# Wood-burning pedestal stove

**Who and why**
- For households that heat a large living room with their own split logs and want to see the fire.
- A free-standing wood-burning stove on a pedestal, with a glazed door.

**Heat and use**
- 17 kW or more at full fire with 25 Pa of chimney draught; 7 kW or less at slow fire with 12 Pa.
- Takes 400 mm logs, 11 kg at a time.
- Passes the residential wood-heater emission test.
- The pane stays clear enough to watch the fire.
- One air control, which stays where it is left.
- The door opens 120° or more; one bare hand works the latch with 80 N at most.
- Ash that falls out at the door doesn't land on the floor.
- The owner renews burnt-out parts through the door, with hand tools.

**Size and loads**
- Within 700 mm wide, 900 deep and 850 high to the flue joint, door shut, handles in any position.
- 140 kg at most, for two people and a sack truck.
- Carries 300 N on the top, 300 N on the door's free edge (door open or shut) and 200 N on the front edge of any ledge, each in turn, without tipping.
- Stands firm on a floor 10 mm out of level.

**Must fit**
- 6 in stove pipe: male end 152.4 mm, held by three screws.
- Our outside-air kit, at the rear: 127 mm opening, four screws on a 110 mm square.
- Our blower, at the rear: 230 × 70 mm opening.
- Both are options and aren't fitted as standard.

**Volume, cost, maker**
- 2,000 a year.
- Works cost under USD 650.
- We are a sheet-steel and welding shop. There is no money for large press tools, and little for dedicated tooling of any kind.

The designer's answer:

## How much air, and which load tips it

At an assumed 74% efficiency, 17 kW needs 23 kW of burning wood. Wood gives about 3.2 kJ per gram of air, so that is 7.2 g/s, or 8.6 g/s with a fifth to spare. A 25 Pa draught has to pull this through every duct, so the air ways are sized for full fire and throttled from there.

The worst mechanical load is a hand on the open door. With the door pointing forward, its free edge is 490 mm ahead of the front feet, and 300 N there makes 147 Nm. The feet therefore go near the corners of the plinth, and the mass has to stay behind them.

## Logs front to back

Logs laid across would need a lining about 445 mm wide instead of 360. With the handle the stove would come to about 690 mm, just inside the limit, but the door opening, casting and pane would all grow with it. Laid front to back, logs enter through an opening 322 × 268, and 445 mm is left between the log retainers and the back bricks.

Logs in this direction can slide at the glass. Two 8 mm steel posts stop them about 65 mm short of the pane. Each post has a toe that hooks 10 mm into the welded primary duct, so a push can't tip the post.

## Burning the smoke without a consumable

A catalyst would clean the smoke, but it costs money at the works and again when it wears out. Hot secondary air does the job with drilled tube. A 66 × 20 inlet feeds a riser on the back wall, then channels along three walls, then four tubes under a vermiculite baffle. The 84 jets of 5 mm give 1,650 mm².

The tubes are stainless 304, because they may reach 700 °C. Each grows about 4.6 mm (376 mm × 680 K × 18 × 10⁻⁶), so only the left end is fixed, by a notch that wedges on a key. The right end slides.

## One lever for the fire and the glass

Primary air enters through the floor, climbs beside the door and leaves behind a deflector above it, so the same air washes the pane. A flat 3 mm damper turns under the floor. It frees about 2,340 mm² fully left and leaves a 16 mm hole, 201 mm², fully right. A sliding plate would need guides that can clog; this needs one shoulder screw.

The lever swings 44° between the ends of a slot in the column. A spring compressed 6 mm at 29 N/mm presses the damper to the floor with about 175 N, and friction holds the setting. A 20 mm spacer keeps the spring off the hot plate.

## A box that welds up and stays under 140 kg

The firebox is two folded U-shells of 5 mm S235 and a flat floor. At 8 mm, shells and floor would add about 22 kg and bring 125 kg to 147. Only the top is 8 mm: it takes the hot gas and the 300 N, and is four times as stiff as 5 mm plate. Root gaps of 0.5 mm at the side walls take up the scatter of the folds.

The lining is 16 firebricks, 229 × 32 in three widths, laid dry; the twelve on the walls stand behind short angle retainers.

## A door that seals and can be adjusted

A welded door frame would need a rope channel, lugs and a glass seat added, then straightening. One sand casting in grey iron has them all, for the price of a pattern. The latched door squeezes the 14.5 mm high rope by 2.5 mm, or 17%.

Pushing the handle down 70° turns a cam behind the edge of the opening, and a 12° ramp draws the door in. The handle latches downward, so its own weight keeps it shut and the grip hangs away from the hot top. Its rod runs in a thread in the door; with the cam off, whole turns set the squeeze at the latch. At the hinges, pins with 1.2 mm of eccentricity do the same.

The 300 N on the free edge pulls each hinge with 300 × 372 / 206 = 542 N. On a 7.7 mm journal, 15.6 mm above its root, that is about 190 MPa; the door's own weight adds about a tenth. Bright-drawn 11SMnPb30 yields at about 400 MPa. Both grips are open wire coils, which touch the rods tightly only at the neck.

## What burns out comes out

The grate is 5 mm stainless, held by two screws. With it off, the log retainers slide back and lift out, and the hearth plate follows. Bricks, baffle boards and tubes also pass through the door.

## Pedestal and shields

A folded 2 mm column stands on a plinth with four M6 levelling bolts. Its open back admits air and a spanner, and the rear cover takes the outside-air kit. Panels of 1.2 mm sheet at the sides and back let room air rise behind them, and a deflector turns the rear stream over the top. The back panel has a knock-out for the blower. A 3 mm shelf under the door, with a raised lip, catches ash. Bend reliefs, or a mark for the lever cut through the sheet, would let fine ash sift to the floor. So the shelf's flange runs its full width, 405 mm, and the laser only engraves the mark, 0.3 mm deep.

## Made with a laser, a brake and a torch

At 2,000 a year, laser cutting, folding and welding make nearly all the sheet parts without dedicated tools. That asks for bend reliefs, holes clear of bends, and tabs that locate parts before welding. The eight glass retainers per stove make 16,000 a year, enough for one small stamping die. Bricks, baffles, pane, rope and fasteners are bought.

## Order of assembly

The floor gets its studs and inlet elbow, the shells close on it, and ducts, channels and brick retainers are welded in. The top follows with its deflector, collar, lugs and brackets; then paint. The damper is fitted and the body bolted to the pedestal. Wall bricks, grate channel, floor bricks, hearth plate, log retainers and grate go in next, then baffles and tubes. The glazed door is hung and adjusted; shelf, panels and shields come last.

## Check against the brief

**Heat: to be tested.** I estimate 10.4 g/s at 25 Pa: 10.4 / 1.2 × 3.2 × 0.74 is about 20 kW. With 40% of excess air it falls to about 17.6 kW, so the margin is thin. Above 45% it drops below 17 kW, and the floor inlet and damper must then grow. Slow fire is estimated at 5.3 kW at 12 Pa. A tall winter chimney can overdrive the stove until the lever is moved. The manual must therefore limit the draught to 25 Pa and call for a hand damper in the stove pipe where the chimney pulls harder. Shut too far, this can send smoke into the room, and the manual must warn of it.

**Emissions, clear pane, cool grips: to be tested.**

**Logs: met,** 445 mm. The 11 kg fit too: 360 × 400 × 262 mm under the tubes holds about 15 kg of stacked hardwood at 0.4 kg per litre. If all 110 N lay along one grate bar, it would see 37 MPa. Slow sag at 700 °C is to be tested.

**Air control: met,** held by friction under 175 N; its axis is upright, so its weight doesn't turn it. The notches for the log retainers leak a little air under the hearth.

**Door: met,** 198°. **Latch force: to be tested;** I expect 17 to 70 N, depending on the rope and on scale on the cam.

**Renewal: met** for lining, grate, baffles and tubes, though a tube needs pliers; **missed** for the welded air channels, air wash deflector, baffle support and brick retainers, which can't be renewed. Bolted ones would need joints that stay tight in the fire, and these have to be worked out. So I ask the buyer first: may these parts last only as long as the firebox?

**Size: met.** 602 mm wide as the handle passes level, 777 deep with the lever straight ahead, 770 high, or 781 with the feet out. **Mass: met,** 125 kg.

**Top and door loads: met.** Against the 147 Nm, the weight gives about 190 Nm with the door open. On the top's front edge, 49 mm out, 300 N gives about 28 MPa over a 50 mm strip; S235 at 350 °C bears over 100.

**Ledge: to be tested.** 200 N at the middle of the shelf's edge gives about 40 MPa in its flange. Near a corner, one M5 screw takes about 3 kN, or 210 MPa, and is the weakest place.

**Levelling: met,** 11 mm outward. **Ash: met.** The shelf is 405 mm wide under an opening of 322, which leaves at least 39 mm on each side, and it reaches 113 mm forward. Nothing is cut through it where ash lies.

**Pipe: met,** 153.5 mm bore. The rear pipe screw faces the deflector's edge, so the installer takes the deflector off first.

**Air kit and blower: met,** with a 127 mm opening, four holes on a 110 mm square and a 230 × 70 mm knock-out. The lever's slot stays open to the room, so the stove isn't room-sealed.

**Cost: not costed;** parts and labour must be priced before release. Drilled tubes instead of a catalyst, bought bricks and a single casting serve it. **Tooling: met,** one pattern, one small die and a drilling jig for the door's hinge holes.

## Open points

- Air channels, air wash deflector, baffle support and brick retainers: the model that follows has no renewable ones. The buyer's answer is needed before release.

design.py (build123d, millimetres) builds the pieces and their assembly, and ends with product, the parts list, where each made piece names the folder of its shop programs. Its other words: bodies: what moves as one, the first standing still; joins: how the copies of a body hold; joints: a tree, each at 0 in the pose drawn; holds_by: the pair that keeps a setting, or hand, or load; lifts_off: kept on by its weight, or free to be pulled out; stops: copies that meet at the end of a range; springs: their two ends; order: each copy with the way it comes from, and how far; show: about six seconds of the product at work; in_place: wound, tied or threaded where it sits; carries: the load of its use; yearly: how many are made in a year; spec: the ratings, loads, sizes and flows of such a product; turn: leaves its place by turning. Part 1 of 2:

FILE: design.py
"""Wood-burning pedestal stove. The firebox's front face is y = 0."""
from math import cos, radians, sin, tan

from build123d import *


PLATE, DUCT_T, SHEET_T, SKIN_T = 5, 3, 2, 1.2  # firebox, ducts, column and brackets, covers
DRILL_POINT = 118  # the cone in which a stepped hole ends
FIT = 0.5  # root gap at the side walls, which takes up the scatter of the folds
PILOT_D, SCREW_D = 3.8, 5.5  # pilot for 4.8 tapping screws; clearance for these and for M5

# Pedestal
PLINTH_W, PLINTH_D, PLINTH_H, PLINTH_CORNER = 394, 520, 35, 68
PLINTH_Y, PLINTH_T, PLINTH_R, CORNER_GAP, CORNER_RELIEF = 7.5, 2.5, 5, 0.5, 0.7
PLINTH_TOP = 40
RAIL_W, RAIL_T, RAIL_Z, RAIL_YS, FOOT_X = 40, 6, 12, (100, 490), 182  # levelling rails
COLUMN_W, COLUMN_D, COLUMN_CORNER, COLUMN_Y = 330, 457, 37.5, 39
TAB_W, TAB_X, TAB_YS, TAB_PLAY = 26, 76, (130, 400), 0.5  # the column's tabs in the plinth
RETURN_W, SEAT_W, SEAT_YS = 25, 32, (150, 450)  # the column's rear and top flanges
STUD_X, STUD_YS, STUD_L, STUD_HOLE = 147, (180, 420), 10, 9
COVER_W, COVER_H, COVER_SCREWS = 322, 242, (302, 180)
AIR_KIT_D, AIR_KIT_SCREWS = 127, 110  # takes the flanged collar of a 5 in outside air kit

# Firebox
BODY_W, BODY_H, BODY_Z, BODY_R = 434, 426, 285, 6
BODY_D = 538
OPENING_W, OPENING_H, OPENING_R, OPENING_X = 322, 268, 10, -2  # inside the rope, and offset to pass the latch
FLOOR_TAB_X = 65  # a tab of the floor keys the front shell
TOP_W, TOP_T, TOP_BACK, TOP_FRONT, TOP_CORNER = 508, 8, 544, -16.5, 6
TOP_LIP, TOP_ANGLE, TOP_TAPER, TOP_TAPER_R = 37, 28, 30, 5
TOP_R = 10  # least inside radius of this plate
FLUE_Y, FLUE_D, FLUE_NOTCH = 409, 139, 10  # the ledge round this hole stops the pipe
COLLAR_BORE, COLLAR_T, COLLAR_H = 153.5, 2.5, 51  # takes the male end of 6 in stove pipe
COLLAR_HOLE, COLLAR_HOLE_Z, COLLAR_HOLE_ANGLES = 4, 44.5, (90, 210, 330)
INNER_X, INNER_BACK = BODY_W / 2 - PLATE, BODY_D - PLATE
FLOOR_TOP, BODY_TOP, COLUMN_H = BODY_Z + PLATE, BODY_Z + BODY_H, BODY_Z - PLINTH_TOP

# Lining
BRICK_L, BRICK_T, BRICK_GAP = 229, 32, 0.5  # 9 x 1 1/4 in splits
NARROW, MEDIUM, WIDE = 82.5, 101.5, 114.5
KEEPER, KEEPER_L, KEEPER_LAP = (45, 30, 4), 30, 8  # brick retainers, each over a joint and clear of the tubes
BRICK_TILT = 27.5  # with its foot swung in so far, a brick drops out from under its retainer
BAFFLE_W, BAFFLE_D, BAFFLE_T, BAFFLE_Z, BAFFLE_BACK = 352, 185, 25, 611, 497
SUPPORT, SUPPORT_L = (20, 20, 3), 300
HEARTH_W, HEARTH_D, HEARTH_Y, HEARTH_WINDOW, APRON_W = 352, 190, 174, (130, 112), 220  # grate mounting, which lifts out
GRATE_W, GRATE_D, GRATE_Y, GRATE_PITCH, GRATE_HOLE = 180, 140, 193, 156, (9, 6.6)  # slotted to grow in the fire
GRATE_SLOT, GRATE_SLOT_PITCH, GRATE_SLOTS = (100, 8), 18, 7
LOG_X, LOG_Y, LOG_H, LOG_W, LOG_T, LOG_SOLE = 80, 30, 105, 26, 8, 16  # log retainers
TENON_Y, TENON_W, TOE_L, TOE_H, LOG_PLAY = 101, 18, 33, 9.5, 0.6  # the toe passes the mounting's apron and hooks 10 under the primary duct
TOE_NOTCH_W, TOE_NOTCH_H = LOG_T + LOG_PLAY, 1 + TOE_H + LOG_PLAY  # in the apron and in the duct's wall
LINING_X, HEARTH_TOP = INNER_X - BRICK_T, FLOOR_TOP + BRICK_T

# Air ways
RISER_W, RISER_D, RISER_PORT = 27, 73, (60, 27)  # primary air ducts beside the door
WASH_D, WASH_DROP, WASH_SLOPE = 64, 35, 53  # air wash deflector
INLET_W, INLET_X, INLET_BACK, INLET_LAP = 104, 7, 72.5, 3  # primary air; its front edge follows the damper's rim
REAR_INLET, REAR_RISER_W = (66, 20), 80  # secondary air
ELBOW, ELBOW_L, ELBOW_Y, ELBOW_ANGLE = (70, 25, 2), 45, 515, 45  # leads it from the pedestal to the rear inlet
CHANNEL_D, CHANNEL_H, CHANNEL_Z, CHANNEL_FRONT = 35, 66, 597, 125
REAR_CHANNEL_H = 48  # its ends slip into the side channels, as far as the box's width asks
CAP_LAND, CAP_EAR = 3, (57, 42)  # the ears of the channels' caps stop the baffle
TUBE_D, TUBE_WALL, TUBE_L, TUBE_YS = 22, 1.5, 376, (150, 250, 350, 450)
LEFT_SEAT, RIGHT_SEAT = 22.4, 23  # a tube slides right, tilts 9 degrees and is drawn out over the left bricks
JET_D, JET_SPAN, JETS = 5, 320, {"front": 25, "centre": 21, "rear": 17}
KEY_W, KEY_L, KEYWAY_W, KEYWAY_SHIFT = 3, 3, 5, 5.5  # bayonet at the tubes' left ends
WEDGE_TIP, WEDGE_MOUTH, WEDGE_END = 2.5, 3.6, 6  # the keyway narrows, and jams on the key when twisted with pliers
BOOST, BOOST_L, BOOST_HOLE = (25, 25, 2), 381, 10  # air channel to the grate; its mouth lies ahead of the falling ash
BOOST_SEAT = 20  # the channel sits over the nut of the damper's pivot, and keeps the embers off it
BOOST_SEAT_BACK = 2  # the seat lies so far behind the nut, and lets the hot channel grow forward from the rear riser
CHANNEL_X, CHANNEL_Y = INNER_X - CHANNEL_D, INNER_BACK - CHANNEL_D
RISER_X, RISER_BACK, TUBE_Z = INNER_X - RISER_W, PLATE + RISER_D, BAFFLE_Z - TUBE_D / 2
KEY_X = -CHANNEL_X - DUCT_T / 2

LEVER_D, LEVER_SWING, LEVER_GRIP_AT = 9.5, 22, 306
PIVOT_Y, LEVER_FROM, LEVER_TO = 197, 20, 364  # the rod runs on into the grip's nose
DAMPER_R, DAMPER_TAIL, DAMPER_HALF, DAMPER_HOLE = 154, 50, 19, 8.3
IDLE_D, IDLE_AT = 16, 135  # the air that is never shut off
PIVOT_D, PIVOT_L = 8, 50  # shoulder screw
SPACER_D, SPACER_WALL, SPACER_L = 14, 2.5, 20  # sets the spring off the hot floor, down in the incoming air
SPRING_D, SPRING_WIRE, SPRING_FREE, SPRING_COILS = 15, 2.5, 33, 6  # presses with 175 N
SPRING_L, LEVER_Z = PIVOT_L - DUCT_T - SPACER_L, BODY_Z - DUCT_T - LEVER_D / 2
LEVER_SLOT = (PIVOT_Y - COLUMN_Y) * tan(radians(LEVER_SWING)) + LEVER_D / 2 / cos(radians(LEVER_SWING))

# Door; depths are measured forward from the firebox's front
DOOR_W, DOOR_H, DOOR_Z, DOOR_DRAFT = 358, 306, 503, 1.5
DOOR_BACK, DOOR_EDGE, DOOR_FRONT, DOOR_BEVEL = 3, 16, 26.5, 23
WINDOW_W, WINDOW_H, WINDOW_EDGE_R, GLASS_SEAT, PAD = 257, 209.5, 1.5, 17, (28, 36)
PANE_W, PANE_H, PANE_T = 275, 244.5, 4
POCKET_W, POCKET_H, POCKET_R, POCKET_STOCK, PARTING = 280, 249.5, 4.2, 2, 14  # the pane's milled seat
TAPE_FREE, TAPE_T, TAPE_LAP, FRAME_T, FRAME_W = 3, 2.4, 7, 1, 11  # the retainers squeeze the tape
CLIP_X, CLIP_ZS, CLIP_W, CLIP_L, CLIP_T, CLIP_HOLE = 148, (-96, -42, 42, 96), 11, 24, 1.5, 4.5
RECESS_W, CLIP_TAP, CLIP_DRILL = 12, 8.5, 11
ROPE_PATH, ROPE_W, ROPE_H, GROOVE_D = (337, 285, 15), 12, 14.5, 9  # 16 rope as laid, squeezed 2.5 by the latched door
CLIP_SEAT = GLASS_SEAT - PANE_T - 2 * TAPE_T - FRAME_T
CLIPS = [(side * CLIP_X, z) for side in (-1, 1) for z in CLIP_ZS]

# Hinges; a quarter turn of a pin either way sets the rope's squeeze
HINGE_X, HINGE_Y, HINGE_ZS, HINGE_BORE = 193.5, -17, (-103, 103), 8
EAR_H, EAR_SEAT, EAR_CUTTER = 29, 12.5, 12  # the door's lugs; their undersides are milled
EAR_PLAN = [(154, -26), (193, -31), (210, -14), (202, -6), (154, -6)]
LUG_W, LUG_H, LUG_BORE = 19, 25, 11
LUG_DEPTH, LUG_DRAIN = 21, 5  # the floor of the bore carries a slackened pin
THROW, SHANK_D, SHANK_L, JOURNAL_D, JOURNAL_L = 1.2, 10.8, 20, 7.7, 29  # eccentric pin
WASHER_T, PIN_SLOT, PIN_CHAMFER, PIN_SUNK = 1.6, 1.5, 0.5, 0.5
SET_SCREW_L, PIN_GROOVE_D, PIN_GROOVE_W = 5, 8.8, 4.6  # the set screw bears in a groove
PIN_GROOVE_Z = PIN_SUNK - LUG_H / 2
LUG_X, LUG_TOPS = HINGE_X - THROW, [DOOR_Z + z - EAR_SEAT - WASHER_T for z in HINGE_ZS]
EAR_CUT_X = DOOR_W / 2 + EAR_CUTTER / 2 + 0.3
SET_SCREW = Plane.XZ.rotated((0, 0, -45))  # faces front left
DOOR_SWING = 198.7  # the door then meets the corner of the firebox

HANDLE_D, HANDLE_OUT, HANDLE_RISE, HANDLE_GRIP_AT = 12.7, 73, 12.5, 104
HANDLE_X = -151  # leaves 4.7 of iron on either side of the thread
HANDLE_R = 19  # a bend of 1.5 diameters
HANDLE_ARM = 192  # the rod runs on into the grip's nose
HANDLE_IN, HANDLE_THREAD, HANDLE_PITCH = 19, 48, 1.954  # 1/2-13 UNC; with the cam off, whole turns set the rope's squeeze
CAM_T, CAM_R, CAM_BORE, CAM_EDGE, CAM_HEEL, HORN = 12, 22, 12.8, 8.5, 15, (8.5, 29)
RAMP_W, RAMP_ANGLE, LATCH_TURN = 16, 12, 70
CROSS_PIN_D, CROSS_PIN_L, CROSS_PIN_AT, CROSS_PIN_LEAN = 4, 30, 7.5, 20
CROSS_PIN_SEAT, PUNCH_HOLE = 11, 3.2  # the pin stands on a step of its hole, and can't drop out; a 3 mm punch drives it out
STOP_D, STOP_HOLE, STOP_L, STOP_DEPTH, STOP_Z = 6, 5.985, 30, 14, 26.5  # dowel between the cam's horns, in a hole reamed undersize
STOP_X = HANDLE_X + STOP_D / 2
CAM_Y = PLATE + HANDLE_PITCH * LATCH_TURN / 360  # the thread draws the cam up to the wall as it latches
CROSS_PIN = Vector(sin(radians(CROSS_PIN_LEAN)), 0, cos(radians(CROSS_PIN_LEAN)))
ARM = Vector(-cos(radians(HANDLE_RISE)), 0, sin(radians(HANDLE_RISE)))

# Coil grips: rod, wire, pitch, and the radius of each turn of the barrel; the close-wound neck grips the rod
NECK_TURNS, NECK_GAP, NECK_GRIP = 4, 0.2, 0.12
HANDLE_GRIP = (HANDLE_D, 2.8, 7.2, (10, 13, 15.5, 18, 20, 21, 20.5, 18.5, 15.5, 11.5, 6.5))
LEVER_GRIP = (LEVER_D, 2.5, 4.6, (8, 10.5, 13, 15, 16.5, 17, 16, 14, 11, 8, 5.2))

# Ash shelf
SHELF_W, SHELF_D, SHELF_Z, SHELF_TILT = 405, 98, 305, 3
SHELF_LIP, SHELF_LIP_ANGLE, SHELF_TAPER = 16, 30, 14
SHELF_MARK, MARK_DEPTH = [(110, -84), (129, -84), (110, -77)], 0.3  # the engraved wedge that the air lever is read by
SHELF_FLANGE, SHELF_SCREW_DROP, SHELF_SCREW_XS = 19.5, 11.5, (-130, 0, 130)
SHELF_FACE = Plane.XZ.rotated((SHELF_TILT, 0, 0))  # the flange, where it lies on the firebox

# Side panels, rear shield and deflector
PANEL_X, PANEL_FRONT, PANEL_BACK, PANEL_H, PANEL_FOLD = 235, 17.5, 543, 418, 17
PANEL_FLANGE_YS = (51, 528)
PANEL_VENT, PANEL_SCREW_YS, PANEL_FIX_X = (280, 16), (120, 460), 224.5
HOOK_YS, HOOK_W, HOOK_H, PRONG, PRONG_X = (80, 490), 13, 20, (4, 6.5), 226.5
PANEL_SLIDE, HOOK_PLAY, BRACKET_L = 12, 1.5, 40  # the hot wall grows by this play
SHIELD_W, SHIELD_H, SHIELD_Z, SHIELD_Y = 406, 415, 287, 600
KNOCKOUT, KNOCKOUT_Z = (230, 70), 440  # for the optional blower
STAY_W, STAY_ARM, STAY_TOP, STAY_XS = 388, 25, 710.5, (-164, 0, 164)  # the shield's brackets
STAY_H, STAY_ROWS, STAY_BOTTOM = 90, (25, 65), 289
DEFLECTOR_W, DEFLECTOR_Z, DEFLECTOR_KNEE, DEFLECTOR_YS = 379, 764, 718, (512, 563)
DEFLECTOR_CORNER, DEFLECTOR_CUT_R, DEFLECTOR_CUT_Y = 25.5, 120, 423
DEFLECTOR_BOTTOM = 668
SHIELD_SCREWS = [(x, z) for x in STAY_XS for z in (STAY_BOTTOM + STAY_ROWS[0], STAY_TOP - STAY_ROWS[1])]

UP, DOWN = (Align.CENTER, Align.CENTER, Align.MIN), (Align.CENTER, Align.CENTER, Align.MAX)
CUT = Mode.SUBTRACT


def bent(points, t, r=None):
    """Section of a sheet that lies t thick to the left of the points; inside radius r, or else t."""
    p, r = [Vector(q) for q in points], r or t
    left = [Vector(0, 0, 1).cross(b - a).normalized() for a, b in zip(p, p[1:])]
    other = [q + (a + b) * (t / (1 + a.dot(b))) for q, a, b in zip(p, left[:1] + left, left + left[-1:])]
    with BuildSketch() as section:
        Polygon(*p, *other[::-1], align=None)
        for k in range(1, len(left)):
            radii = (r + t, r) if left[k - 1].cross(left[k]).Z > 0 else (r, r + t)
            for corner, radius in zip((p[k], other[k]), radii):
                fillet(section.vertices().sort_by_distance(corner)[0], radius)
    return section.sketch


def polar(radius, angle):
    return Vector(radius * cos(radians(angle)), radius * sin(radians(angle)))


def box_tube(w, h, wall):
    with BuildSketch() as section:
        RectangleRounded(w, h, 2 * wall)
        RectangleRounded(w - 2 * wall, h - 2 * wall, wall, mode=CUT)
    return section.sketch


def angle_bar(w, h, wall, length):
    with BuildPart() as bar:
        with BuildSketch(Plane.YZ):
            Rectangle(w, wall, align=Align.MIN)
            Rectangle(wall, h, align=Align.MIN)
        extrude(amount=length / 2, both=True)
    return bar.part


# ---------------------------------------------------------------- pedestal
def make_plinth():
    w, c, fold = PLINTH_W / 2, PLINTH_CORNER, PLINTH_R + PLINTH_T
    with BuildPart() as plinth:
        with BuildSketch() as top:
            Polygon((c - w, 0), (w - c, 0), (w, c), (w, PLINTH_D), (-w, PLINTH_D), (-w, c), align=None)
            offset(amount=-fold, kind=Kind.INTERSECTION)
        extrude(amount=-PLINTH_T)
        corners = [Vector(v) for v in top.vertices()]
        corners.sort(key=lambda v: Vector(0, 1).get_signed_angle(v - Vector(0, w), Vector(0, 0, 1)))
        for k in range(len(corners)):  # a skirt on each edge, widened below its bend to close the corners
            before, a, b, after = (corners[k - i] for i in (3, 2, 1, 0))
            along = (b - a).normalized()
            ears = [PLINTH_R * tan(radians(along.get_angle(v) / 2)) - CORNER_GAP / 2 for v in (a - before, after - b)]
            edge = Plane(a, x_dir=along.cross(Vector(0, 0, 1)), z_dir=-along)
            with BuildSketch(edge.offset(-CORNER_RELIEF)):
                add(bent([(fold, -PLINTH_H), (fold, 0), (-1, 0)], PLINTH_T, PLINTH_R))
            extrude(amount=2 * CORNER_RELIEF - (b - a).length)
            with BuildSketch(edge.offset(ears[0])), Locations((PLINTH_R, -PLINTH_H)):
                Rectangle(PLINTH_T, PLINTH_H - fold, align=Align.MIN)
            extrude(amount=-(b - a).length - sum(ears))
        with BuildSketch():
            with Locations([(x, COLUMN_Y - PLINTH_Y + SHEET_T / 2) for x in (-TAB_X, TAB_X)]):
                Rectangle(TAB_W + TAB_PLAY, SHEET_T + TAB_PLAY)
            with Locations([(s * (COLUMN_W - SHEET_T) / 2, y - PLINTH_Y) for s in (-1, 1) for y in TAB_YS]):
                Rectangle(SHEET_T + TAB_PLAY, TAB_W + TAB_PLAY)
        extrude(amount=-PLINTH_T, mode=CUT)
    return plinth.part


def make_levelling_rail():
    with BuildPart() as rail:
        Box(PLINTH_W - 2 * PLINTH_T, RAIL_W, RAIL_T, align=UP)
        with Locations((-FOOT_X, 0), (FOOT_X, 0)):
            Hole(3)  # M6
    return rail.part


def make_column():
    w, c, t, back = COLUMN_W / 2, COLUMN_CORNER, SHEET_T, COLUMN_Y + COLUMN_D
    half = [(w - c, COLUMN_Y), (w, COLUMN_Y + c), (w, back), (w - RETURN_W, back)]
    y0, y1 = SEAT_YS
    with BuildPart() as column:
        with BuildSketch():
            add(bent([(-x, y) for x, y in half[::-1]] + half, t))
        extrude(amount=COLUMN_H)
        with Locations((0, (y0 + y1) / 2, COLUMN_H)):  # bend reliefs
            Box(COLUMN_W, y1 - y0 + 2 * t, 3 * t, align=DOWN, mode=CUT)
        with BuildSketch(Plane.XZ.offset(-y1)):  # flanges under the firebox
            add(bent([(w, COLUMN_H - 3 * t), (w, COLUMN_H), (w - SEAT_W, COLUMN_H)], t))
            mirror(about=Plane.YZ)
        extrude(amount=y1 - y0)
        with Locations([(x, COLUMN_Y + t / 2) for x in (-TAB_X, TAB_X)]):
            Box(TAB_W, t, PLINTH_T, align=DOWN)
        with Locations([(s * (w - t / 2), y) for s in (-1, 1) for y in TAB_YS]):
            Box(t, TAB_W, PLINTH_T, align=DOWN)
        with Locations((0, COLUMN_Y, COLUMN_H)):  # its ends stop the air lever
            Box(2 * LEVER_SLOT, 4 * t, DUCT_T + LEVER_D + 1.5, align=DOWN, mode=CUT)
        with Locations([(x, y, COLUMN_H) for x in (-STUD_X, STUD_X) for y in STUD_YS]):
            Hole(STUD_HOLE / 2, t)
        with Locations(Plane.XZ.offset(-back)), Locations((0, COLUMN_H / 2)), GridLocations(*COVER_SCREWS, 2, 2):
            Hole(PILOT_D / 2, t)
    return column.part


def make_column_cover():
    with BuildPart() as cover:
        with BuildSketch():
            RectangleRounded(COVER_W, COVER_H, 3)
            Circle(AIR_KIT_D / 2, mode=CUT)
            with GridLocations(AIR_KIT_SCREWS, AIR_KIT_SCREWS, 2, 2):
                Circle(PILOT_D / 2, mode=CUT)
            with Locations((0, -COVER_H / 2)):  # passes the inlet elbow
                RectangleRounded(ELBOW[0] + 2, 2 * (ELBOW[1] / cos(radians(ELBOW_ANGLE)) + 1), 2, mode=CUT)
            with GridLocations(*COVER_SCREWS, 2, 2):
                Circle(SCREW_D / 2, mode=CUT)
        extrude(amount=SKIN_T)
    return cover.part


# ---------------------------------------------------------------- firebox
def make_back_shell():
    w = BODY_W / 2
    with BuildPart() as shell:
        with BuildSketch():
            add(bent([(-w, BODY_D / 2), (-w, 0), (w, 0), (w, BODY_D / 2)], PLATE, BODY_R))
        extrude(amount=BODY_H)
    return shell.part


def make_front_shell():
    with BuildPart() as shell:
        add(make_back_shell())
        with BuildSketch(Plane.XZ):
            with Locations((OPENING_X, DOOR_Z - BODY_Z)):
                RectangleRounded(OPENING_W, OPENING_H, OPENING_R)
            with Locations([(x, SHELF_Z - SHELF_SCREW_DROP - BODY_Z) for x in SHELF_SCREW_XS]):
                Circle(2.5)  # M5
            with Locations((FLOOR_TAB_X, 0)):
                Rectangle(TAB_W + TAB_PLAY, 2 * PLATE + TAB_PLAY)
        extrude(amount=-PLATE, mode=CUT)
    return shell.part


def make_firebox_floor():
    with BuildPart() as floor:
        with BuildSketch():
            with Locations((0, BODY_D / 2)):
                RectangleRounded(2 * (INNER_X - FIT), BODY_D - 2 * PLATE, BODY_R)
            with Locations((FLOOR_TAB_X, PLATE)):
                Rectangle(TAB_W, 2 * PLATE - 1)
            with Locations((0, INNER_BACK - PLATE - REAR_INLET[1] / 2)):
                RectangleRounded(*REAR_INLET, 3, mode=CUT)
            with Locations((0, PIVOT_Y)):
                Circle(3.1, mode=CUT)
        extrude(amount=PLATE)
        with BuildSketch() as inlet:
            with Locations((0, PIVOT_Y)):
                Circle(DAMPER_R - INLET_LAP)
            with Locations((INLET_X, INLET_BACK)):
                Rectangle(INLET_W, INLET_BACK, align=(Align.CENTER, Align.MAX), mode=Mode.INTERSECT)
            fillet(inlet.vertices(), 3)
        extrude(amount=PLATE, mode=CUT)
    return floor.part

def make_top_plate():
    tip = Vector(TOP_FRONT, TOP_T) + polar(TOP_LIP, 180 + TOP_ANGLE)
    with BuildPart() as top:
        with BuildSketch(Plane.YZ):
            add(bent([(TOP_BACK, TOP_T), (TOP_FRONT, TOP_T), tip], TOP_T, TOP_R))
        extrude(amount=TOP_W / 2, both=True)
        fillet(top.edges().filter_by(Axis.Z).group_by(Axis.Y)[-1], TOP_CORNER)
        chamfer([e for e in top.edges().sort_by(Axis.Y)[:4] if e.length < 2 * TOP_T], TOP_TAPER)
        fillet([e for e in top.edges(Select.LAST) if abs(e.length - TOP_T) < 0.01], TOP_TAPER_R)
        with BuildSketch(), Locations((0, FLUE_Y)):
            Circle(FLUE_D / 2)
            RectangleRounded(FLUE_NOTCH, COLLAR_BORE / 2 - 0.5, 2, align=(Align.CENTER, Align.MIN))
        extrude(amount=TOP_T, mode=CUT)
    return top.part


def make_flue_collar():
    with BuildPart() as collar:
        with BuildSketch():
            Circle(COLLAR_BORE / 2 + COLLAR_T)
            Circle(COLLAR_BORE / 2, mode=CUT)
        extrude(amount=COLLAR_H)
        for angle in COLLAR_HOLE_ANGLES:
            with Locations(Plane(polar(COLLAR_BORE / 2, angle) + (0, 0, COLLAR_HOLE_Z), z_dir=polar(1, angle))):
                Hole(COLLAR_HOLE / 2, 2 * COLLAR_T)
    return collar.part

def make_hinge_lug():
    with BuildPart() as lug:
        with BuildSketch():
            Circle(LUG_W / 2)
            Rectangle(LUG_W, -HINGE_Y, align=(Align.CENTER, Align.MIN))
        extrude(amount=LUG_H)
        with Locations((0, 0, LUG_H - LUG_DEPTH)):
            CounterSinkHole(LUG_DRAIN / 2, LUG_BORE / 2, counter_sink_angle=DRILL_POINT)
        with BuildSketch(SET_SCREW), Locations((0, LUG_H / 2)):
            Circle(2)  # M4
        extrude(amount=LUG_W, mode=CUT)
    return lug.part


def make_hinge_pin():
    with BuildPart() as pin:
        Cylinder(SHANK_D / 2, SHANK_L, align=DOWN)
        with Locations((THROW, 0)):
            Cylinder(JOURNAL_D / 2, JOURNAL_L, align=UP)
        ends = pin.edges().filter_by(GeomType.CIRCLE).sort_by(Axis.Z)
        chamfer([ends[0], ends[-1]], PIN_CHAMFER)
        with BuildSketch(Plane.XY.offset(PIN_GROOVE_Z)):
            Circle(SHANK_D)
            Circle(PIN_GROOVE_D / 2, mode=CUT)
        extrude(amount=PIN_GROOVE_W / 2, both=True, mode=CUT)
        with Locations((0, 0, JOURNAL_L)):  # screwdriver slot
            Box(SHANK_D, PIN_SLOT, PIN_SLOT, align=DOWN, mode=CUT)
    return pin.part


# ---------------------------------------------------------------- air ways
def make_primary_duct():
    with BuildPart() as duct:
        with BuildSketch(Plane.YZ):
            add(bent([(RISER_D, 0), (RISER_D, BRICK_T), (0, BRICK_T)], PLATE, BODY_R))
        extrude(amount=RISER_X, both=True)
        with Locations((-LOG_X, RISER_D), (LOG_X, RISER_D)):  # notches that hold the log retainers' toes down
            Box(TOE_NOTCH_W, 3 * PLATE, TOE_NOTCH_H, align=UP, mode=CUT)
    return duct.part


def make_primary_riser():
    h = BODY_TOP - FLOOR_TOP
    with BuildPart() as riser:
        with BuildSketch():
            add(bent([(RISER_W - FIT, RISER_D), (0, RISER_D), (0, 0)], DUCT_T))
        extrude(amount=h / 2, both=True)
        with BuildSketch(Plane.YZ), Locations((0, -h / 2), (0, h / 2)):
            RectangleRounded(2 * RISER_PORT[0], 2 * RISER_PORT[1], 3)
        extrude(amount=DUCT_T, mode=CUT)
    return riser.part


def make_air_wash_deflector():
    with BuildPart() as wash:
        with BuildSketch(Plane.YZ):
            add(bent([(WASH_D - WASH_SLOPE, -WASH_DROP - WASH_SLOPE), (WASH_D, -WASH_DROP), (WASH_D, 0)], DUCT_T))
        extrude(amount=RISER_X, both=True)
    return wash.part


def make_inlet_elbow():
    with BuildPart() as elbow:
        with BuildSketch(Plane.XY.offset(-ELBOW_L)):
            add(box_tube(*ELBOW))
        extrude(amount=2 * ELBOW_L)
        split(bisect_by=Plane.XY.rotated((ELBOW_ANGLE, 0, 0)), keep=Keep.BOTTOM)
    return elbow.part


def make_rear_riser():
    w = REAR_RISER_W / 2
    with BuildPart() as riser:
        with BuildSketch():
            add(bent([(-w, 0), (-w, -BRICK_T), (w, -BRICK_T), (w, 0)], PLATE, BODY_R))
        extrude(amount=CHANNEL_Z - REAR_CHANNEL_H / 2 - FLOOR_TOP)
        with Locations(Plane.XZ), Locations((0, BOOST[1] / 2)):
            Hole(BOOST_HOLE / 2)
    return riser.part


def channel_section(height):
    h = height / 2
    return bent([(0, h), (-CHANNEL_D, h), (-CHANNEL_D, -h), (0, -h)], DUCT_T)


def make_rear_channel():
    with BuildPart() as channel:
        with BuildSketch(Plane.YZ):
            add(channel_section(REAR_CHANNEL_H))
        extrude(amount=CHANNEL_X + DUCT_T, both=True)
        with BuildSketch():  # opens into the rear riser
            RectangleRounded(REAR_INLET[0], 2 * (CHANNEL_D - 4 * DUCT_T), 3)
        extrude(amount=-REAR_CHANNEL_H, mode=CUT)
    return channel.part


def side_channel(seat, keyed):
    with BuildPart() as channel:
        with BuildSketch(Plane.XZ.offset(-INNER_BACK)):
            add(channel_section(CHANNEL_H))
        extrude(amount=INNER_BACK - CHANNEL_FRONT)
        chamfer(channel.edges().filter_by(Axis.Z).group_by(Axis.X)[-1].group_by(Axis.Y)[-1], BODY_R - 2)
        with BuildSketch(Plane.YZ):
            with Locations((INNER_BACK, 0)):  # takes the rear channel
                RectangleRounded(2 * CHANNEL_D, REAR_CHANNEL_H + FIT, 2 * DUCT_T)
            with Locations([(y, TUBE_Z - CHANNEL_Z) for y in TUBE_YS]):
                Circle(seat / 2)
                if keyed:
                    with Locations((-seat / 2, 0)):
                        Rectangle(2 * KEY_L, KEY_W, mode=CUT)
        extrude(amount=-CHANNEL_D, mode=CUT)
    return channel.part


def make_right_channel():
    return side_channel(RIGHT_SEAT, keyed=False)


def make_left_channel():
    return mirror(side_channel(LEFT_SEAT, keyed=True), about=Plane.YZ)


def make_channel_cap():
    with BuildPart() as cap:
        with BuildSketch(Plane.XZ) as outline:
            Rectangle(CHANNEL_D + CAP_LAND, CHANNEL_H + 2 * CAP_LAND, align=(Align.MAX, Align.CENTER))
            with Locations((0, BAFFLE_Z - CAP_LAND - CHANNEL_Z)):
                Rectangle(*CAP_EAR, align=(Align.MAX, Align.MIN))
            fillet(outline.vertices().filter_by(lambda v: v.X < -1), CAP_LAND)
        extrude(amount=DUCT_T / 2, both=True)
    return cap.part


def air_tube(jets):
    with BuildPart() as tube:
        with BuildSketch(Plane.YZ.rotated((180, 0, 0))):
            Circle(TUBE_D / 2)
            Circle(TUBE_D / 2 - TUBE_WALL, mode=CUT)
        extrude(amount=TUBE_L / 2, both=True)
        with BuildSketch(Plane.XZ):
            with GridLocations(JET_SPAN / (jets - 1), 0, jets, 1):
                Circle(JET_D / 2)
            for side in (-1, 1):
                SlotArc(Edge.make_line((KEY_X + side * (WEDGE_MOUTH - WEDGE_TIP) / 2, KEYWAY_SHIFT), (KEY_X, -WEDGE_END)), WEDGE_TIP)
            with Locations((-TUBE_L / 2, KEYWAY_SHIFT)):
                SlotCenterToCenter(2 * (KEY_X + TUBE_L / 2), KEYWAY_W)
        extrude(amount=TUBE_D, mode=CUT)
    return tube.part


def make_front_air_tube():
    return air_tube(JETS["front"])


def make_centre_air_tube():
    return air_tube(JETS["centre"])


def make_rear_air_tube():
    return air_tube(JETS["rear"])


def make_grate_channel():
    with BuildPart() as channel:
        with BuildSketch(Plane.XZ):
            add(box_tube(*BOOST))
        extrude(amount=BOOST_L)
        with Locations((0, PIVOT_Y + BOOST_SEAT_BACK - INNER_BACK + BRICK_T)):
            Cylinder(BOOST_SEAT / 2, BOOST[1], align=DOWN, mode=CUT)
    return channel.part


# ---------------------------------------------------------------- lining and hearth
def make_baffle_support():
    return angle_bar(*SUPPORT, SUPPORT_L)


def make_brick_retainer():
    return angle_bar(*KEEPER, KEEPER_L)


def make_grate_mounting():
    w, d, relief = HEARTH_W / 2, HEARTH_D / 2, 3 * PLATE
    with BuildPart() as mounting:
        with BuildSketch(Plane.XZ):
            add(bent([(w, 0), (w, BRICK_T), (-w, BRICK_T), (-w, 0)], PLATE, BODY_R))
        extrude(amount=d, both=True)
        with Locations((0, -d)):
            Box(APRON_W + 2 * PLATE, 2 * relief, BRICK_T, align=UP, mode=CUT)
        with BuildSketch(Plane.YZ):
            add(bent([(relief - d, BRICK_T), (-d, BRICK_T), (-d, 0)], PLATE, BODY_R))
        extrude(amount=APRON_W / 2, both=True)
        with Locations((-LOG_X, -d), (LOG_X, -d)):  # notches for the log retainers' toes
            Box(TOE_NOTCH_W, relief, TOE_NOTCH_H, align=UP, mode=CUT)
        with BuildSketch():
            with Locations((0, GRATE_Y - HEARTH_Y)):
                RectangleRounded(*HEARTH_WINDOW, 5)
                with GridLocations(GRATE_PITCH, 0, 2, 1):
                    Circle(3)  # M6
            with Locations([(x, TENON_Y + (TENON_W + TOE_L) / 2 - HEARTH_Y) for x in (-LOG_X, LOG_X)]):
                Rectangle(LOG_T + LOG_PLAY, TENON_W + TOE_L + 2 * LOG_PLAY)
        extrude(amount=BRICK_T, mode=CUT)
    return mounting.part


def make_grate():
    with BuildPart() as grate:
        with BuildSketch():
            RectangleRounded(GRATE_W, GRATE_D, 8)
            with GridLocations(GRATE_SLOT_PITCH, 0, GRATE_SLOTS, 1):
                SlotOverall(*GRATE_SLOT, rotation=90, mode=CUT)
            with GridLocations(GRATE_PITCH, 0, 2, 1):
                SlotOverall(*GRATE_HOLE, mode=CUT)
        extrude(amount=PLATE)
    return grate.part


def make_log_retainer():
    heel = GRATE_Y - GRATE_D / 2 - 0.4  # the grate keeps it from sliding back
    with BuildPart() as retainer:
        with BuildSketch(Plane.YZ) as outline:
            with Locations((LOG_Y, 0)):
                Rectangle(LOG_W, LOG_H, align=Align.MIN)
                Rectangle(heel - LOG_Y, LOG_SOLE, align=Align.MIN)
            fillet(outline.vertices().filter_by(lambda v: v.Y > 1), 6)
            with Locations((TENON_Y, 1 - BRICK_T)):
                Rectangle(TENON_W, BRICK_T, align=Align.MIN)
                Rectangle(TOE_L, TOE_H, align=(Align.MAX, Align.MIN))
        extrude(amount=LOG_T / 2, both=True)
    return retainer.part


def make_brick(width):
    return Box(width, BRICK_T, BRICK_L, align=UP)


def make_baffle():
    return Box(BAFFLE_W, BAFFLE_D, BAFFLE_T, align=UP)


# ---------------------------------------------------------------- air control
def make_damper():
    middle = -90 - LEVER_SWING  # the lever lies along -y
    rim = [polar(DAMPER_R, a) for a in (middle - DAMPER_HALF, middle, -87)]
    tail = [polar(DAMPER_TAIL, a) for a in (middle + 90, middle + 180, middle + 270)]
    with BuildPart() as damper:
        with BuildSketch() as plate:
            with BuildLine():
                ThreePointArc(*rim)
                Line(rim[-1], tail[0])
                ThreePointArc(*tail)
                Line(tail[-1], rim[0])
            make_face()
            fillet(plate.vertices().sort_by(Axis.Y)[:2], 3)
            Circle(DAMPER_HOLE / 2, mode=CUT)
            with Locations(polar(IDLE_AT, middle)):
                Circle(IDLE_D / 2, mode=CUT)
        extrude(amount=DUCT_T)
    return damper.part


def make_air_lever():
    with BuildPart() as lever:
        with BuildSketch(Plane.XZ.offset(LEVER_FROM)):
            Circle(LEVER_D / 2)
        extrude(amount=LEVER_TO - LEVER_FROM)
    return lever.part


def make_spring_spacer():
    with BuildPart() as spacer:
        Cylinder(SPACER_D / 2, SPACER_L, align=DOWN)
        Hole(SPACER_D / 2 - SPACER_WALL)
    return spacer.part


def make_damper_spring():
    with BuildPart() as spring:
        Cylinder(SPRING_D / 2, SPRING_L, align=UP)
        Hole(SPRING_D / 2 - SPRING_WIRE)
    return spring.part


def half_turns(rod, wire, pitch, barrel):
    """Radius and pitch of each half turn of a coil grip."""
    neck = (rod + wire) / 2 - NECK_GRIP
    turns = [(neck, wire + NECK_GAP)] * (2 * NECK_TURNS)
    for a, b in zip((neck, *barrel), barrel):
        turns += [(a + (b - a) / 4, pitch), (b - (b - a) / 4, pitch)]
    return turns


def coil_grip(rod, wire, pitch, barrel):
    turns = half_turns(rod, wire, pitch, barrel)
    points = [Vector(turns[0][0], 0)]
    for k, (radius, lead) in enumerate(turns):
        centre = points[-1] - polar(radius, 180 * k)
        points += [centre + polar(radius, 180 * k + a) + (0, 0, lead * a / 360) for a in range(15, 181, 15)]
    with BuildPart() as grip:
        with BuildLine():
            path = Spline(points)
        with BuildSketch(Plane(path @ 0, z_dir=path % 0)):
            Circle(wire / 2)
        sweep(is_frenet=True)
    return grip.part


def make_handle_grip():
    return coil_grip(*HANDLE_GRIP)


def make_lever_grip():
    return coil_grip(*LEVER_GRIP)


# ---------------------------------------------------------------- door
def rope_ring(section):
    """A section (x outward, y toward the firebox) run round the rope's path."""
    with BuildPart() as ring:
        with BuildSketch(Plane.XZ, mode=Mode.PRIVATE) as path:
            RectangleRounded(*ROPE_PATH)
        with BuildSketch(), Locations((ROPE_PATH[0] / 2, 0)):
            add(section)
        sweep(path=path.sketch.wire())
    return ring.part


def door_ear():
    slim = EAR_H / 2 - 20 * tan(radians(2))
    with BuildPart() as ear:
        with BuildSketch() as plan:
            Polygon(*EAR_PLAN, align=None)
            fillet(plan.vertices().sort_by(Axis.X)[2:], 7)
        extrude(amount=EAR_H / 2, both=True)
        with BuildSketch(Plane.YZ), Locations((-PARTING, 0)):  # draft both ways from the parting
            Polygon((20, slim), (0, EAR_H / 2), (-20, slim), (-20, -slim), (0, -EAR_H / 2), (20, -slim), align=None)
        extrude(amount=DOOR_W, mode=Mode.INTERSECT)
        fillet([e for e in ear.edges() if e.bounding_box().min.Z > slim and e.center().X > EAR_PLAN[0][0] + 1
                and abs(e.center().Y + PARTING) + abs(e.tangent_at().Y) > 0.01], 2)
        split(bisect_by=Plane.XY)
        mirror(about=Plane.XY)
    return ear.part


def door_casting():
    with BuildPart() as door:
        with BuildSketch(Plane.XZ.offset(DOOR_EDGE)) as edge:
            Rectangle(DOOR_W, DOOR_H)
        extrude(amount=DOOR_BACK - DOOR_EDGE, taper=DOOR_DRAFT)
        extrude(edge.sketch, amount=DOOR_FRONT - DOOR_EDGE, taper=90 - Vector(DOOR_BEVEL, DOOR_FRONT - DOOR_EDGE).get_angle(Vector(1, 0)))
        fillet(door.edges().filter_by(lambda e: e.center().Y < -DOOR_BACK - 1), 3)
        with BuildSketch(Plane.XZ.offset(DOOR_FRONT)), Locations((HANDLE_X, 0)):  # pad for the handle
            RectangleRounded(*PAD, 3)
        extrude(amount=DOOR_EDGE - DOOR_FRONT, taper=-20)
        with Locations([(0, 0, z) for z in HINGE_ZS]):
            add(door_ear())
        fillet(door.edges(Select.NEW), 2)
        with BuildSketch(Plane.XZ.offset(DOOR_FRONT)):
            RectangleRounded(WINDOW_W, WINDOW_H, 3)
        extrude(amount=PARTING - DOOR_FRONT, taper=2, mode=CUT)
        fillet(door.faces().filter_by(Plane.XZ).sort_by(Axis.Y)[0].inner_wires()[0].edges(), WINDOW_EDGE_R)
        with BuildSketch(Plane.XZ.offset(PARTING)):
            RectangleRounded(POCKET_W - 2 * POCKET_STOCK, POCKET_H - 2 * POCKET_STOCK, 3)
        extrude(amount=-PARTING, taper=-2, mode=CUT)
        fillet(door.faces().filter_by(Plane.XZ).sort_by_distance((0, -PARTING, 0))[0].outer_wire().edges(), POCKET_STOCK)
        with BuildSketch(mode=Mode.PRIVATE) as groove:
            with Locations((0, -DOOR_BACK - GROOVE_D)):
                Trapezoid(ROPE_W + 0.8, GROOVE_D + 1, 88, rotation=180, align=(Align.CENTER, Align.MAX))
            fillet(groove.vertices().group_by(Axis.Y)[0], ROPE_W / 2 - 1)
        add(rope_ring(groove.sketch), mode=CUT)
    return door.part


def make_door():
    with BuildPart() as door:
        add(door_casting())
        with BuildSketch(Plane.XZ):
            RectangleRounded(POCKET_W, POCKET_H, POCKET_R)
        extrude(amount=GLASS_SEAT, mode=CUT)
        with BuildSketch(Plane.XZ), Locations([(EAR_CUT_X + 20, z - EAR_SEAT - EAR_CUTTER / 2) for z in HINGE_ZS]):
            SlotCenterToCenter(40, EAR_CUTTER)
        extrude(amount=2 * DOOR_FRONT, mode=CUT)
        with Locations((HINGE_X, HINGE_Y)):
            Hole(HINGE_BORE / 2)
        with BuildSketch(Plane.XZ), Locations([(x * (1 - 8 / CLIP_X), z) for x, z in CLIPS]):  # seats of the glass retainers
            SlotCenterToCenter(16, RECESS_W)
        extrude(amount=CLIP_SEAT, mode=CUT)
        with Locations(Plane.XZ):
            with Locations(CLIPS):
                Hole(2, CLIP_SEAT + CLIP_TAP)  # M4
                Hole(1.65, CLIP_SEAT + CLIP_DRILL)
            with Locations((HANDLE_X, 0)):
                Hole(HANDLE_D / 2)
            with Locations((STOP_X, STOP_Z)):
                Hole(STOP_HOLE / 2, DOOR_BACK + STOP_DEPTH + 1)
    return door.part


def make_door_rope():
    with BuildSketch() as section, Locations((0, ROPE_H / 2 - DOOR_BACK - GROOVE_D)):
        RectangleRounded(ROPE_W, ROPE_H, ROPE_W / 2 - 1)
    return rope_ring(section.sketch)


def make_pane():
    return Box(PANE_W, PANE_T, PANE_H)


def make_glass_tape():
    with BuildPart() as tape:
        Box(PANE_W + 2 * TAPE_FREE, PANE_T + 2 * TAPE_FREE, PANE_H + 2 * TAPE_FREE)
        fillet(tape.edges().filter_by(Axis.Y), POCKET_R)
        Box(PANE_W, PANE_T, PANE_H, mode=CUT)
        Box(PANE_W - 2 * TAPE_LAP, PANE_T + 2 * TAPE_FREE, PANE_H - 2 * TAPE_LAP, mode=CUT)
    return tape.part


def make_glass_frame():
    w, h = POCKET_W - 0.8, POCKET_H - 0.8
    with BuildPart() as frame:
        with BuildSketch():
            RectangleRounded(w, h, POCKET_R)
            RectangleRounded(w - 2 * FRAME_W, h - 2 * FRAME_W, 3, mode=CUT)
            split(bisect_by=Plane.YZ)
        extrude(amount=FRAME_T)
    return frame.part


def make_glass_retainer():
    with BuildPart() as clip:
        with BuildSketch():
            with Locations(((CLIP_W - CLIP_L) / 2, 0)):
                SlotOverall(CLIP_L, CLIP_W)
            Circle(CLIP_HOLE / 2, mode=CUT)
        extrude(amount=CLIP_T)
    return clip.part

def make_handle():
    corner = Vector(0, -HANDLE_OUT, 0)
    with BuildPart() as handle:
        with BuildLine():
            FilletPolyline((0, HANDLE_IN, 0), corner, corner + ARM * HANDLE_ARM, radius=HANDLE_R)
        with BuildSketch(Plane.XZ.offset(-HANDLE_IN)):
            Circle(HANDLE_D / 2)
        sweep()
        with Locations(Plane((0, CAM_Y + CROSS_PIN_AT, 0), z_dir=CROSS_PIN)):
            Hole(CROSS_PIN_D / 2, HANDLE_D)
    return handle.part


def make_latch_cam():
    """Lies flat, with the face that bears on the firebox on top: x as fitted, y up."""
    rise, way = RAMP_W * tan(radians(RAMP_ANGLE)), polar(1, 90 - CROSS_PIN_LEAN)
    with BuildPart() as cam:
        with BuildSketch() as outline:
            Circle(CAM_R)
            Rectangle(*HORN, align=(Align.MAX, Align.MIN))
            with Locations(Rot(0, 0, -LATCH_TURN) * Pos(STOP_D, 0)):
                Rectangle(*HORN, align=Align.MIN)
            split(bisect_by=Plane.YZ.offset(-CAM_EDGE))
            split(bisect_by=Plane(way * -CAM_HEEL, z_dir=way))
            fillet(outline.vertices().filter_by(lambda v: Vector(v).length > CAM_R + 1), 2)
            Circle(CAM_BORE / 2, mode=CUT)
        extrude(amount=-CAM_T)
        with BuildSketch(Plane.XZ), Locations((-CAM_EDGE, 0)):  # the ramp draws the door in
            Polygon((-RAMP_W, -2 * rise), (RAMP_W, 0), (-RAMP_W, 0), align=None)
        extrude(amount=2 * CAM_R, both=True, mode=CUT)
        with Locations(Plane(way * -CROSS_PIN_SEAT - (0, 0, CROSS_PIN_AT), z_dir=way)):
            CounterSinkHole(PUNCH_HOLE / 2, CROSS_PIN_D / 2, counter_sink_angle=DRILL_POINT)
    return cam.part

# ---------------------------------------------------------------- shelf, panels and shields
def make_ash_shelf():
    t, tip = DUCT_T, Vector(-SHELF_D, 0) + polar(SHELF_LIP, 180 - SHELF_LIP_ANGLE)
    with BuildPart() as shelf:
        with BuildSketch(Plane.YZ):
            add(bent([polar(SHELF_FLANGE, SHELF_TILT - 90), (0, 0), (-SHELF_D, 0), tip], t))
        extrude(amount=SHELF_W / 2, both=True)
        chamfer([e for e in shelf.edges().sort_by(Axis.Y)[:4] if e.length < 2 * t], SHELF_TAPER)
        with BuildSketch():
            Polygon(*SHELF_MARK, align=None)
        extrude(amount=-MARK_DEPTH, mode=CUT)
        with Locations(SHELF_FACE), Locations([(x, -SHELF_SCREW_DROP) for x in SHELF_SCREW_XS]):
            Hole(SCREW_D / 2, t + 1)
    return shelf.part


def make_side_panel():
    t, x, f, h = SKIN_T, PANEL_X, PANEL_FOLD, PANEL_H / 2
    y0, y1 = PANEL_FLANGE_YS
    with BuildPart() as panel:
        with BuildSketch():
            add(bent([(x - f, PANEL_FRONT), (x, PANEL_FRONT + f), (x, PANEL_BACK), (x - f + 2, PANEL_BACK)], t))
        extrude(amount=h)
        with Locations((x, (y0 + y1) / 2, h)):  # bend reliefs
            Box(f, y1 - y0 + 2 * t, 3 * t, align=DOWN, mode=CUT)
        with BuildSketch(Plane.XZ.offset(-y1)):
            add(bent([(x, h - 3 * t), (x, h), (x - f, h)], t))
        extrude(amount=y1 - y0)
        with BuildSketch(Plane.XY.offset(h)):
            with Locations((x - f, (y0 + y1) / 2)):
                SlotOverall(*PANEL_VENT, rotation=90)
            with Locations([(PANEL_FIX_X, y) for y in PANEL_SCREW_YS]):
                Circle(SCREW_D / 2)
            with Locations([(PRONG_X + 0.5, y - DUCT_T) for y in HOOK_YS]):  # L-slots that slide onto the hooks
                Rectangle(PRONG[0] + 1, PANEL_SLIDE + 2 * DUCT_T, align=(Align.MAX, Align.MIN))
                with Locations((0, PANEL_SLIDE)):
                    Rectangle(f, 2 * DUCT_T, align=(Align.MAX, Align.MIN))
        extrude(amount=-t, mode=CUT)
        mirror(about=Plane.XY)
    return panel.part


def make_panel_hook():
    with BuildPart() as hook:
        with BuildSketch():
            Rectangle(HOOK_W, HOOK_H, align=(Align.MIN, Align.MAX))
            with Locations((PRONG_X - BODY_W / 2, 0)):
                Rectangle(*PRONG, align=(Align.MAX, Align.MIN))
        extrude(amount=DUCT_T / 2, both=True)
    return hook.part


def make_panel_bracket():
    with BuildPart() as bracket:
        with BuildSketch():
            Rectangle(2 * PANEL_FIX_X - BODY_W, BRACKET_L)
            Circle(PILOT_D / 2, mode=CUT)
        extrude(amount=SHEET_T)
    return bracket.part


def make_shield_bracket():
    w, d = STAY_W / 2, SHIELD_Y - BODY_D
    with BuildPart() as bracket:
        with BuildSketch():
            add(bent([(w, 0), (w, d), (-w, d), (-w, 0)], SHEET_T))
        extrude(amount=-STAY_ARM)
        with Locations((0, d - SHEET_T / 2)):
            Box(STAY_W - 4 * SHEET_T, SHEET_T, STAY_H, align=DOWN)
        with Locations(Plane.XZ), Locations([(x, -row) for x in STAY_XS for row in STAY_ROWS]):
            Hole(PILOT_D / 2)
    return bracket.part


def make_rear_shield():
    w, back = SHIELD_W / 2, SHIELD_Y + SKIN_T
    with BuildPart() as shield:
        with BuildSketch():
            add(bent([(w, BODY_D + 1), (w, back), (-w, back), (-w, BODY_D + 1)], SKIN_T))
        extrude(amount=SHIELD_H)
        with BuildSketch(Plane.XZ.offset(-back)):
            with Locations((0, KNOCKOUT_Z - SHIELD_Z)):  # four slits, with a bridge on each side
                Rectangle(*KNOCKOUT)
                Rectangle(KNOCKOUT[0] - 4, KNOCKOUT[1] - 4, mode=CUT)
                Rectangle(KNOCKOUT[0], 3, mode=CUT)
                Rectangle(3, KNOCKOUT[1], mode=CUT)
            with Locations((0, DEFLECTOR_BOTTOM - 2 - SHIELD_Z)):  # room for the deflector's flange
                Rectangle(DEFLECTOR_W + 3, SHIELD_H, align=(Align.CENTER, Align.MIN))
            with Locations([(x, z - SHIELD_Z) for x, z in SHIELD_SCREWS]):
                Circle(SCREW_D / 2)
        extrude(amount=SKIN_T, mode=CUT)
    return shield.part


def make_rear_deflector():
    back, (front, bend) = SHIELD_Y + SKIN_T, DEFLECTOR_YS
    with BuildPart() as deflector:
        with BuildSketch(Plane.YZ):
            add(bent([(back, DEFLECTOR_BOTTOM - DEFLECTOR_Z), (back, DEFLECTOR_KNEE - DEFLECTOR_Z), (bend, 0), (front, 0)], SKIN_T))
        extrude(amount=DEFLECTOR_W / 2, both=True)
        chamfer(deflector.edges().filter_by(Axis.Z).group_by(Axis.Y)[0], DEFLECTOR_CORNER)
        with Locations((0, DEFLECTOR_CUT_Y)):
            Hole(DEFLECTOR_CUT_R)
        with Locations(Plane.XZ), Locations([(x, STAY_TOP - STAY_ROWS[0] - DEFLECTOR_Z) for x in STAY_XS]):
            Hole(SCREW_D / 2, 2 * back)
    return deflector.part


# ---------------------------------------------------------------- standard parts
def screw(d, length, head_d, head_h, drive):
    """A screw with a hexagon head, or a domed one with a "socket" or a "cross"."""
    with BuildPart() as part:
        with BuildSketch():
            RegularPolygon(head_d / 2, 6, major_radius=False) if drive == "hexagon" else Circle(head_d / 2)
        extrude(amount=head_h)
        if drive != "hexagon":
            fillet(part.edges().sort_by(Axis.Z)[-1], 0.7 * head_h)
            with BuildSketch(Plane.XY.offset(head_h)):
                if drive == "socket":
                    RegularPolygon(d / 3, 6, major_radius=False)
                else:
                    Rectangle(0.9 * d, 0.2 * d)
                    Rectangle(0.2 * d, 0.9 * d)
            extrude(amount=-0.6 * head_h, mode=CUT)
        Cylinder(d / 2, length, align=DOWN)
        chamfer(part.edges().sort_by(Axis.Z)[0], d / 10)
    return part.part


def make_set_screw():
    with BuildPart() as part:
        Cylinder(2, SET_SCREW_L, align=DOWN)
        chamfer(part.edges().sort_by(Axis.Z)[0], 0.5)
        with BuildSketch():
            RegularPolygon(1, 6, major_radius=False)
        extrude(amount=-2, mode=CUT)
    return part.part


def make_washer():
    with BuildPart() as washer:
        Cylinder(8, WASHER_T, align=UP)
        Hole(4.2)
    return washer.part


def make_flange_nut():
    with BuildPart() as nut:
        with BuildSketch():
            RegularPolygon(5, 6, major_radius=False)
        extrude(amount=6)
        Cylinder(7.1, 1.1, align=UP)
        Hole(3)
    return nut.part


def make_weld_stud():
    with BuildPart() as stud:
        Cylinder(3.75, 1, align=UP)
        Cylinder(3, STUD_L, align=UP)
    return stud.part


def make_pivot_screw():
    with BuildPart() as part:
        Cylinder(3, 11, align=DOWN)
        Cylinder(PIVOT_D / 2, PIVOT_L, align=UP)
        with Locations((0, 0, PIVOT_L)):
            Cylinder(6.5, 5.5, align=UP)
        with BuildSketch(Plane.XY.offset(PIVOT_L + 5.5)):
            RegularPolygon(2, 6, major_radius=False)
        extrude(amount=-3.3, mode=CUT)
    return part.part


def make_spring_pin():
    """As driven into its drilled hole; free, it is 0.4 to 0.6 larger."""
    d = CROSS_PIN_D
    with BuildPart() as pin:
        Cylinder(d / 2, CROSS_PIN_L, align=UP)
        chamfer(pin.edges().filter_by(GeomType.CIRCLE), d / 10)
        Hole(0.3 * d)
        Box(d, 0.12 * d, CROSS_PIN_L, align=(Align.MAX, Align.CENTER, Align.MIN), mode=CUT)
    return pin.part


def make_stop_pin():
    with BuildPart() as pin:
        Cylinder(STOP_D / 2, STOP_L, align=UP)
        chamfer(pin.edges().filter_by(GeomType.CIRCLE), 0.4)
    return pin.part


# ---------------------------------------------------------------- places
FRONTWARD, BACKWARD, DOWNWARD = Rot(90, 0, 0), Rot(-90, 0, 0), Rot(180, 0, 0)  # where a piece's z points
SIDES = [Rot(0, 0, 0), Rot(0, 180, 0)]
DOOR, LATCH = Pos(0, 0, DOOR_Z), Pos(HANDLE_X, 0, DOOR_Z)
LEVER = Pos(0, PIVOT_Y, 0) * Rot(0, 0, LEVER_SWING)
PANE_Y = TAPE_T + PANE_T / 2 - GLASS_SEAT
STUDS = [(x, y) for x in (-STUD_X, STUD_X) for y in STUD_YS]
COVER = Pos(0, COLUMN_Y + COLUMN_D, PLINTH_TOP + COLUMN_H / 2) * BACKWARD
BACK_BRICKS = [(s * (REAR_RISER_W / 2 + (k + 1) * (NARROW + BRICK_GAP) - NARROW / 2), INNER_BACK - BRICK_T / 2) for k in (1, 0) for s in (-1, 1)]
FLOOR_BRICKS = [(s * (LINING_X - (k + 1) * (NARROW + BRICK_GAP) + NARROW / 2), INNER_BACK - BRICK_T - BRICK_GAP - BRICK_L / 2) for k in (0, 1) for s in (-1, 1)]
MEDIUM_BRICKS = [(s * (INNER_X - BRICK_T / 2), RISER_BACK + (k + 1) * (MEDIUM + BRICK_GAP) - MEDIUM / 2) for k in range(3) for s in (-1, 1)]
WIDE_BRICKS = [(x, y + (MEDIUM + WIDE) / 2 + BRICK_GAP) for x, y in MEDIUM_BRICKS[-2:]]
BRICK_TOP = FLOOR_TOP + BRICK_L
KEEPERS = [*[Pos(s * INNER_X, RISER_BACK + k * (MEDIUM + BRICK_GAP)) * Rot(0, 0, -90 * s) for k in (1, 3) for s in (-1, 1)],
           *[Pos(s * (REAR_RISER_W / 2 + NARROW + BRICK_GAP), INNER_BACK) for s in (-1, 1)]]

if __name__ == "__main__":
    narrow_brick, centre_tube, panel = make_brick(NARROW), make_centre_air_tube(), make_side_panel()
    tapping_screw, button_screw = screw(4.8, 13, 9.1, 4, "cross"), screw(5, 8, 9.5, 2.75, "socket")
    nut, stay = make_flange_nut(), make_shield_bracket()
    assembly = Compound(children=[
        Pos(0, PLINTH_Y, PLINTH_TOP) * make_plinth(),  # Plinth-1
        *[Pos(0, y, RAIL_Z) * make_levelling_rail() for y in RAIL_YS],  # Levelling rail
        *[Pos(x, y, 4) * DOWNWARD * screw(6, 25, 10, 4, "hexagon") for x in (-FOOT_X, FOOT_X) for y in RAIL_YS],  # Levelling bolt
        Pos(0, 0, PLINTH_TOP) * make_column(),  # Column-1
        COVER * make_column_cover(),  # Column cover-1
        Pos(0, 0, BODY_Z) * make_firebox_floor(),  # Firebox floor-1
        *[Pos(x, y, BODY_Z) * DOWNWARD * make_weld_stud() for x, y in STUDS],  # Weld stud
        Pos(0, ELBOW_Y, BODY_Z) * Rot(-ELBOW_ANGLE, 0, 0) * make_inlet_elbow(),  # Inlet elbow-1
        *[Pos(x, y, BODY_Z - SHEET_T) * DOWNWARD * nut for x, y in STUDS],  # Flange nut
        Pos(0, PIVOT_Y, FLOOR_TOP) * nut,  # Flange nut-5
        Pos(0, 0, BODY_Z) * make_front_shell(),  # Front shell-1
        Pos(0, BODY_D, BODY_Z) * Rot(0, 0, 180) * make_back_shell(),  # Back shell-1
        Pos(0, 0, BODY_TOP) * make_top_plate(),  # Top plate-1
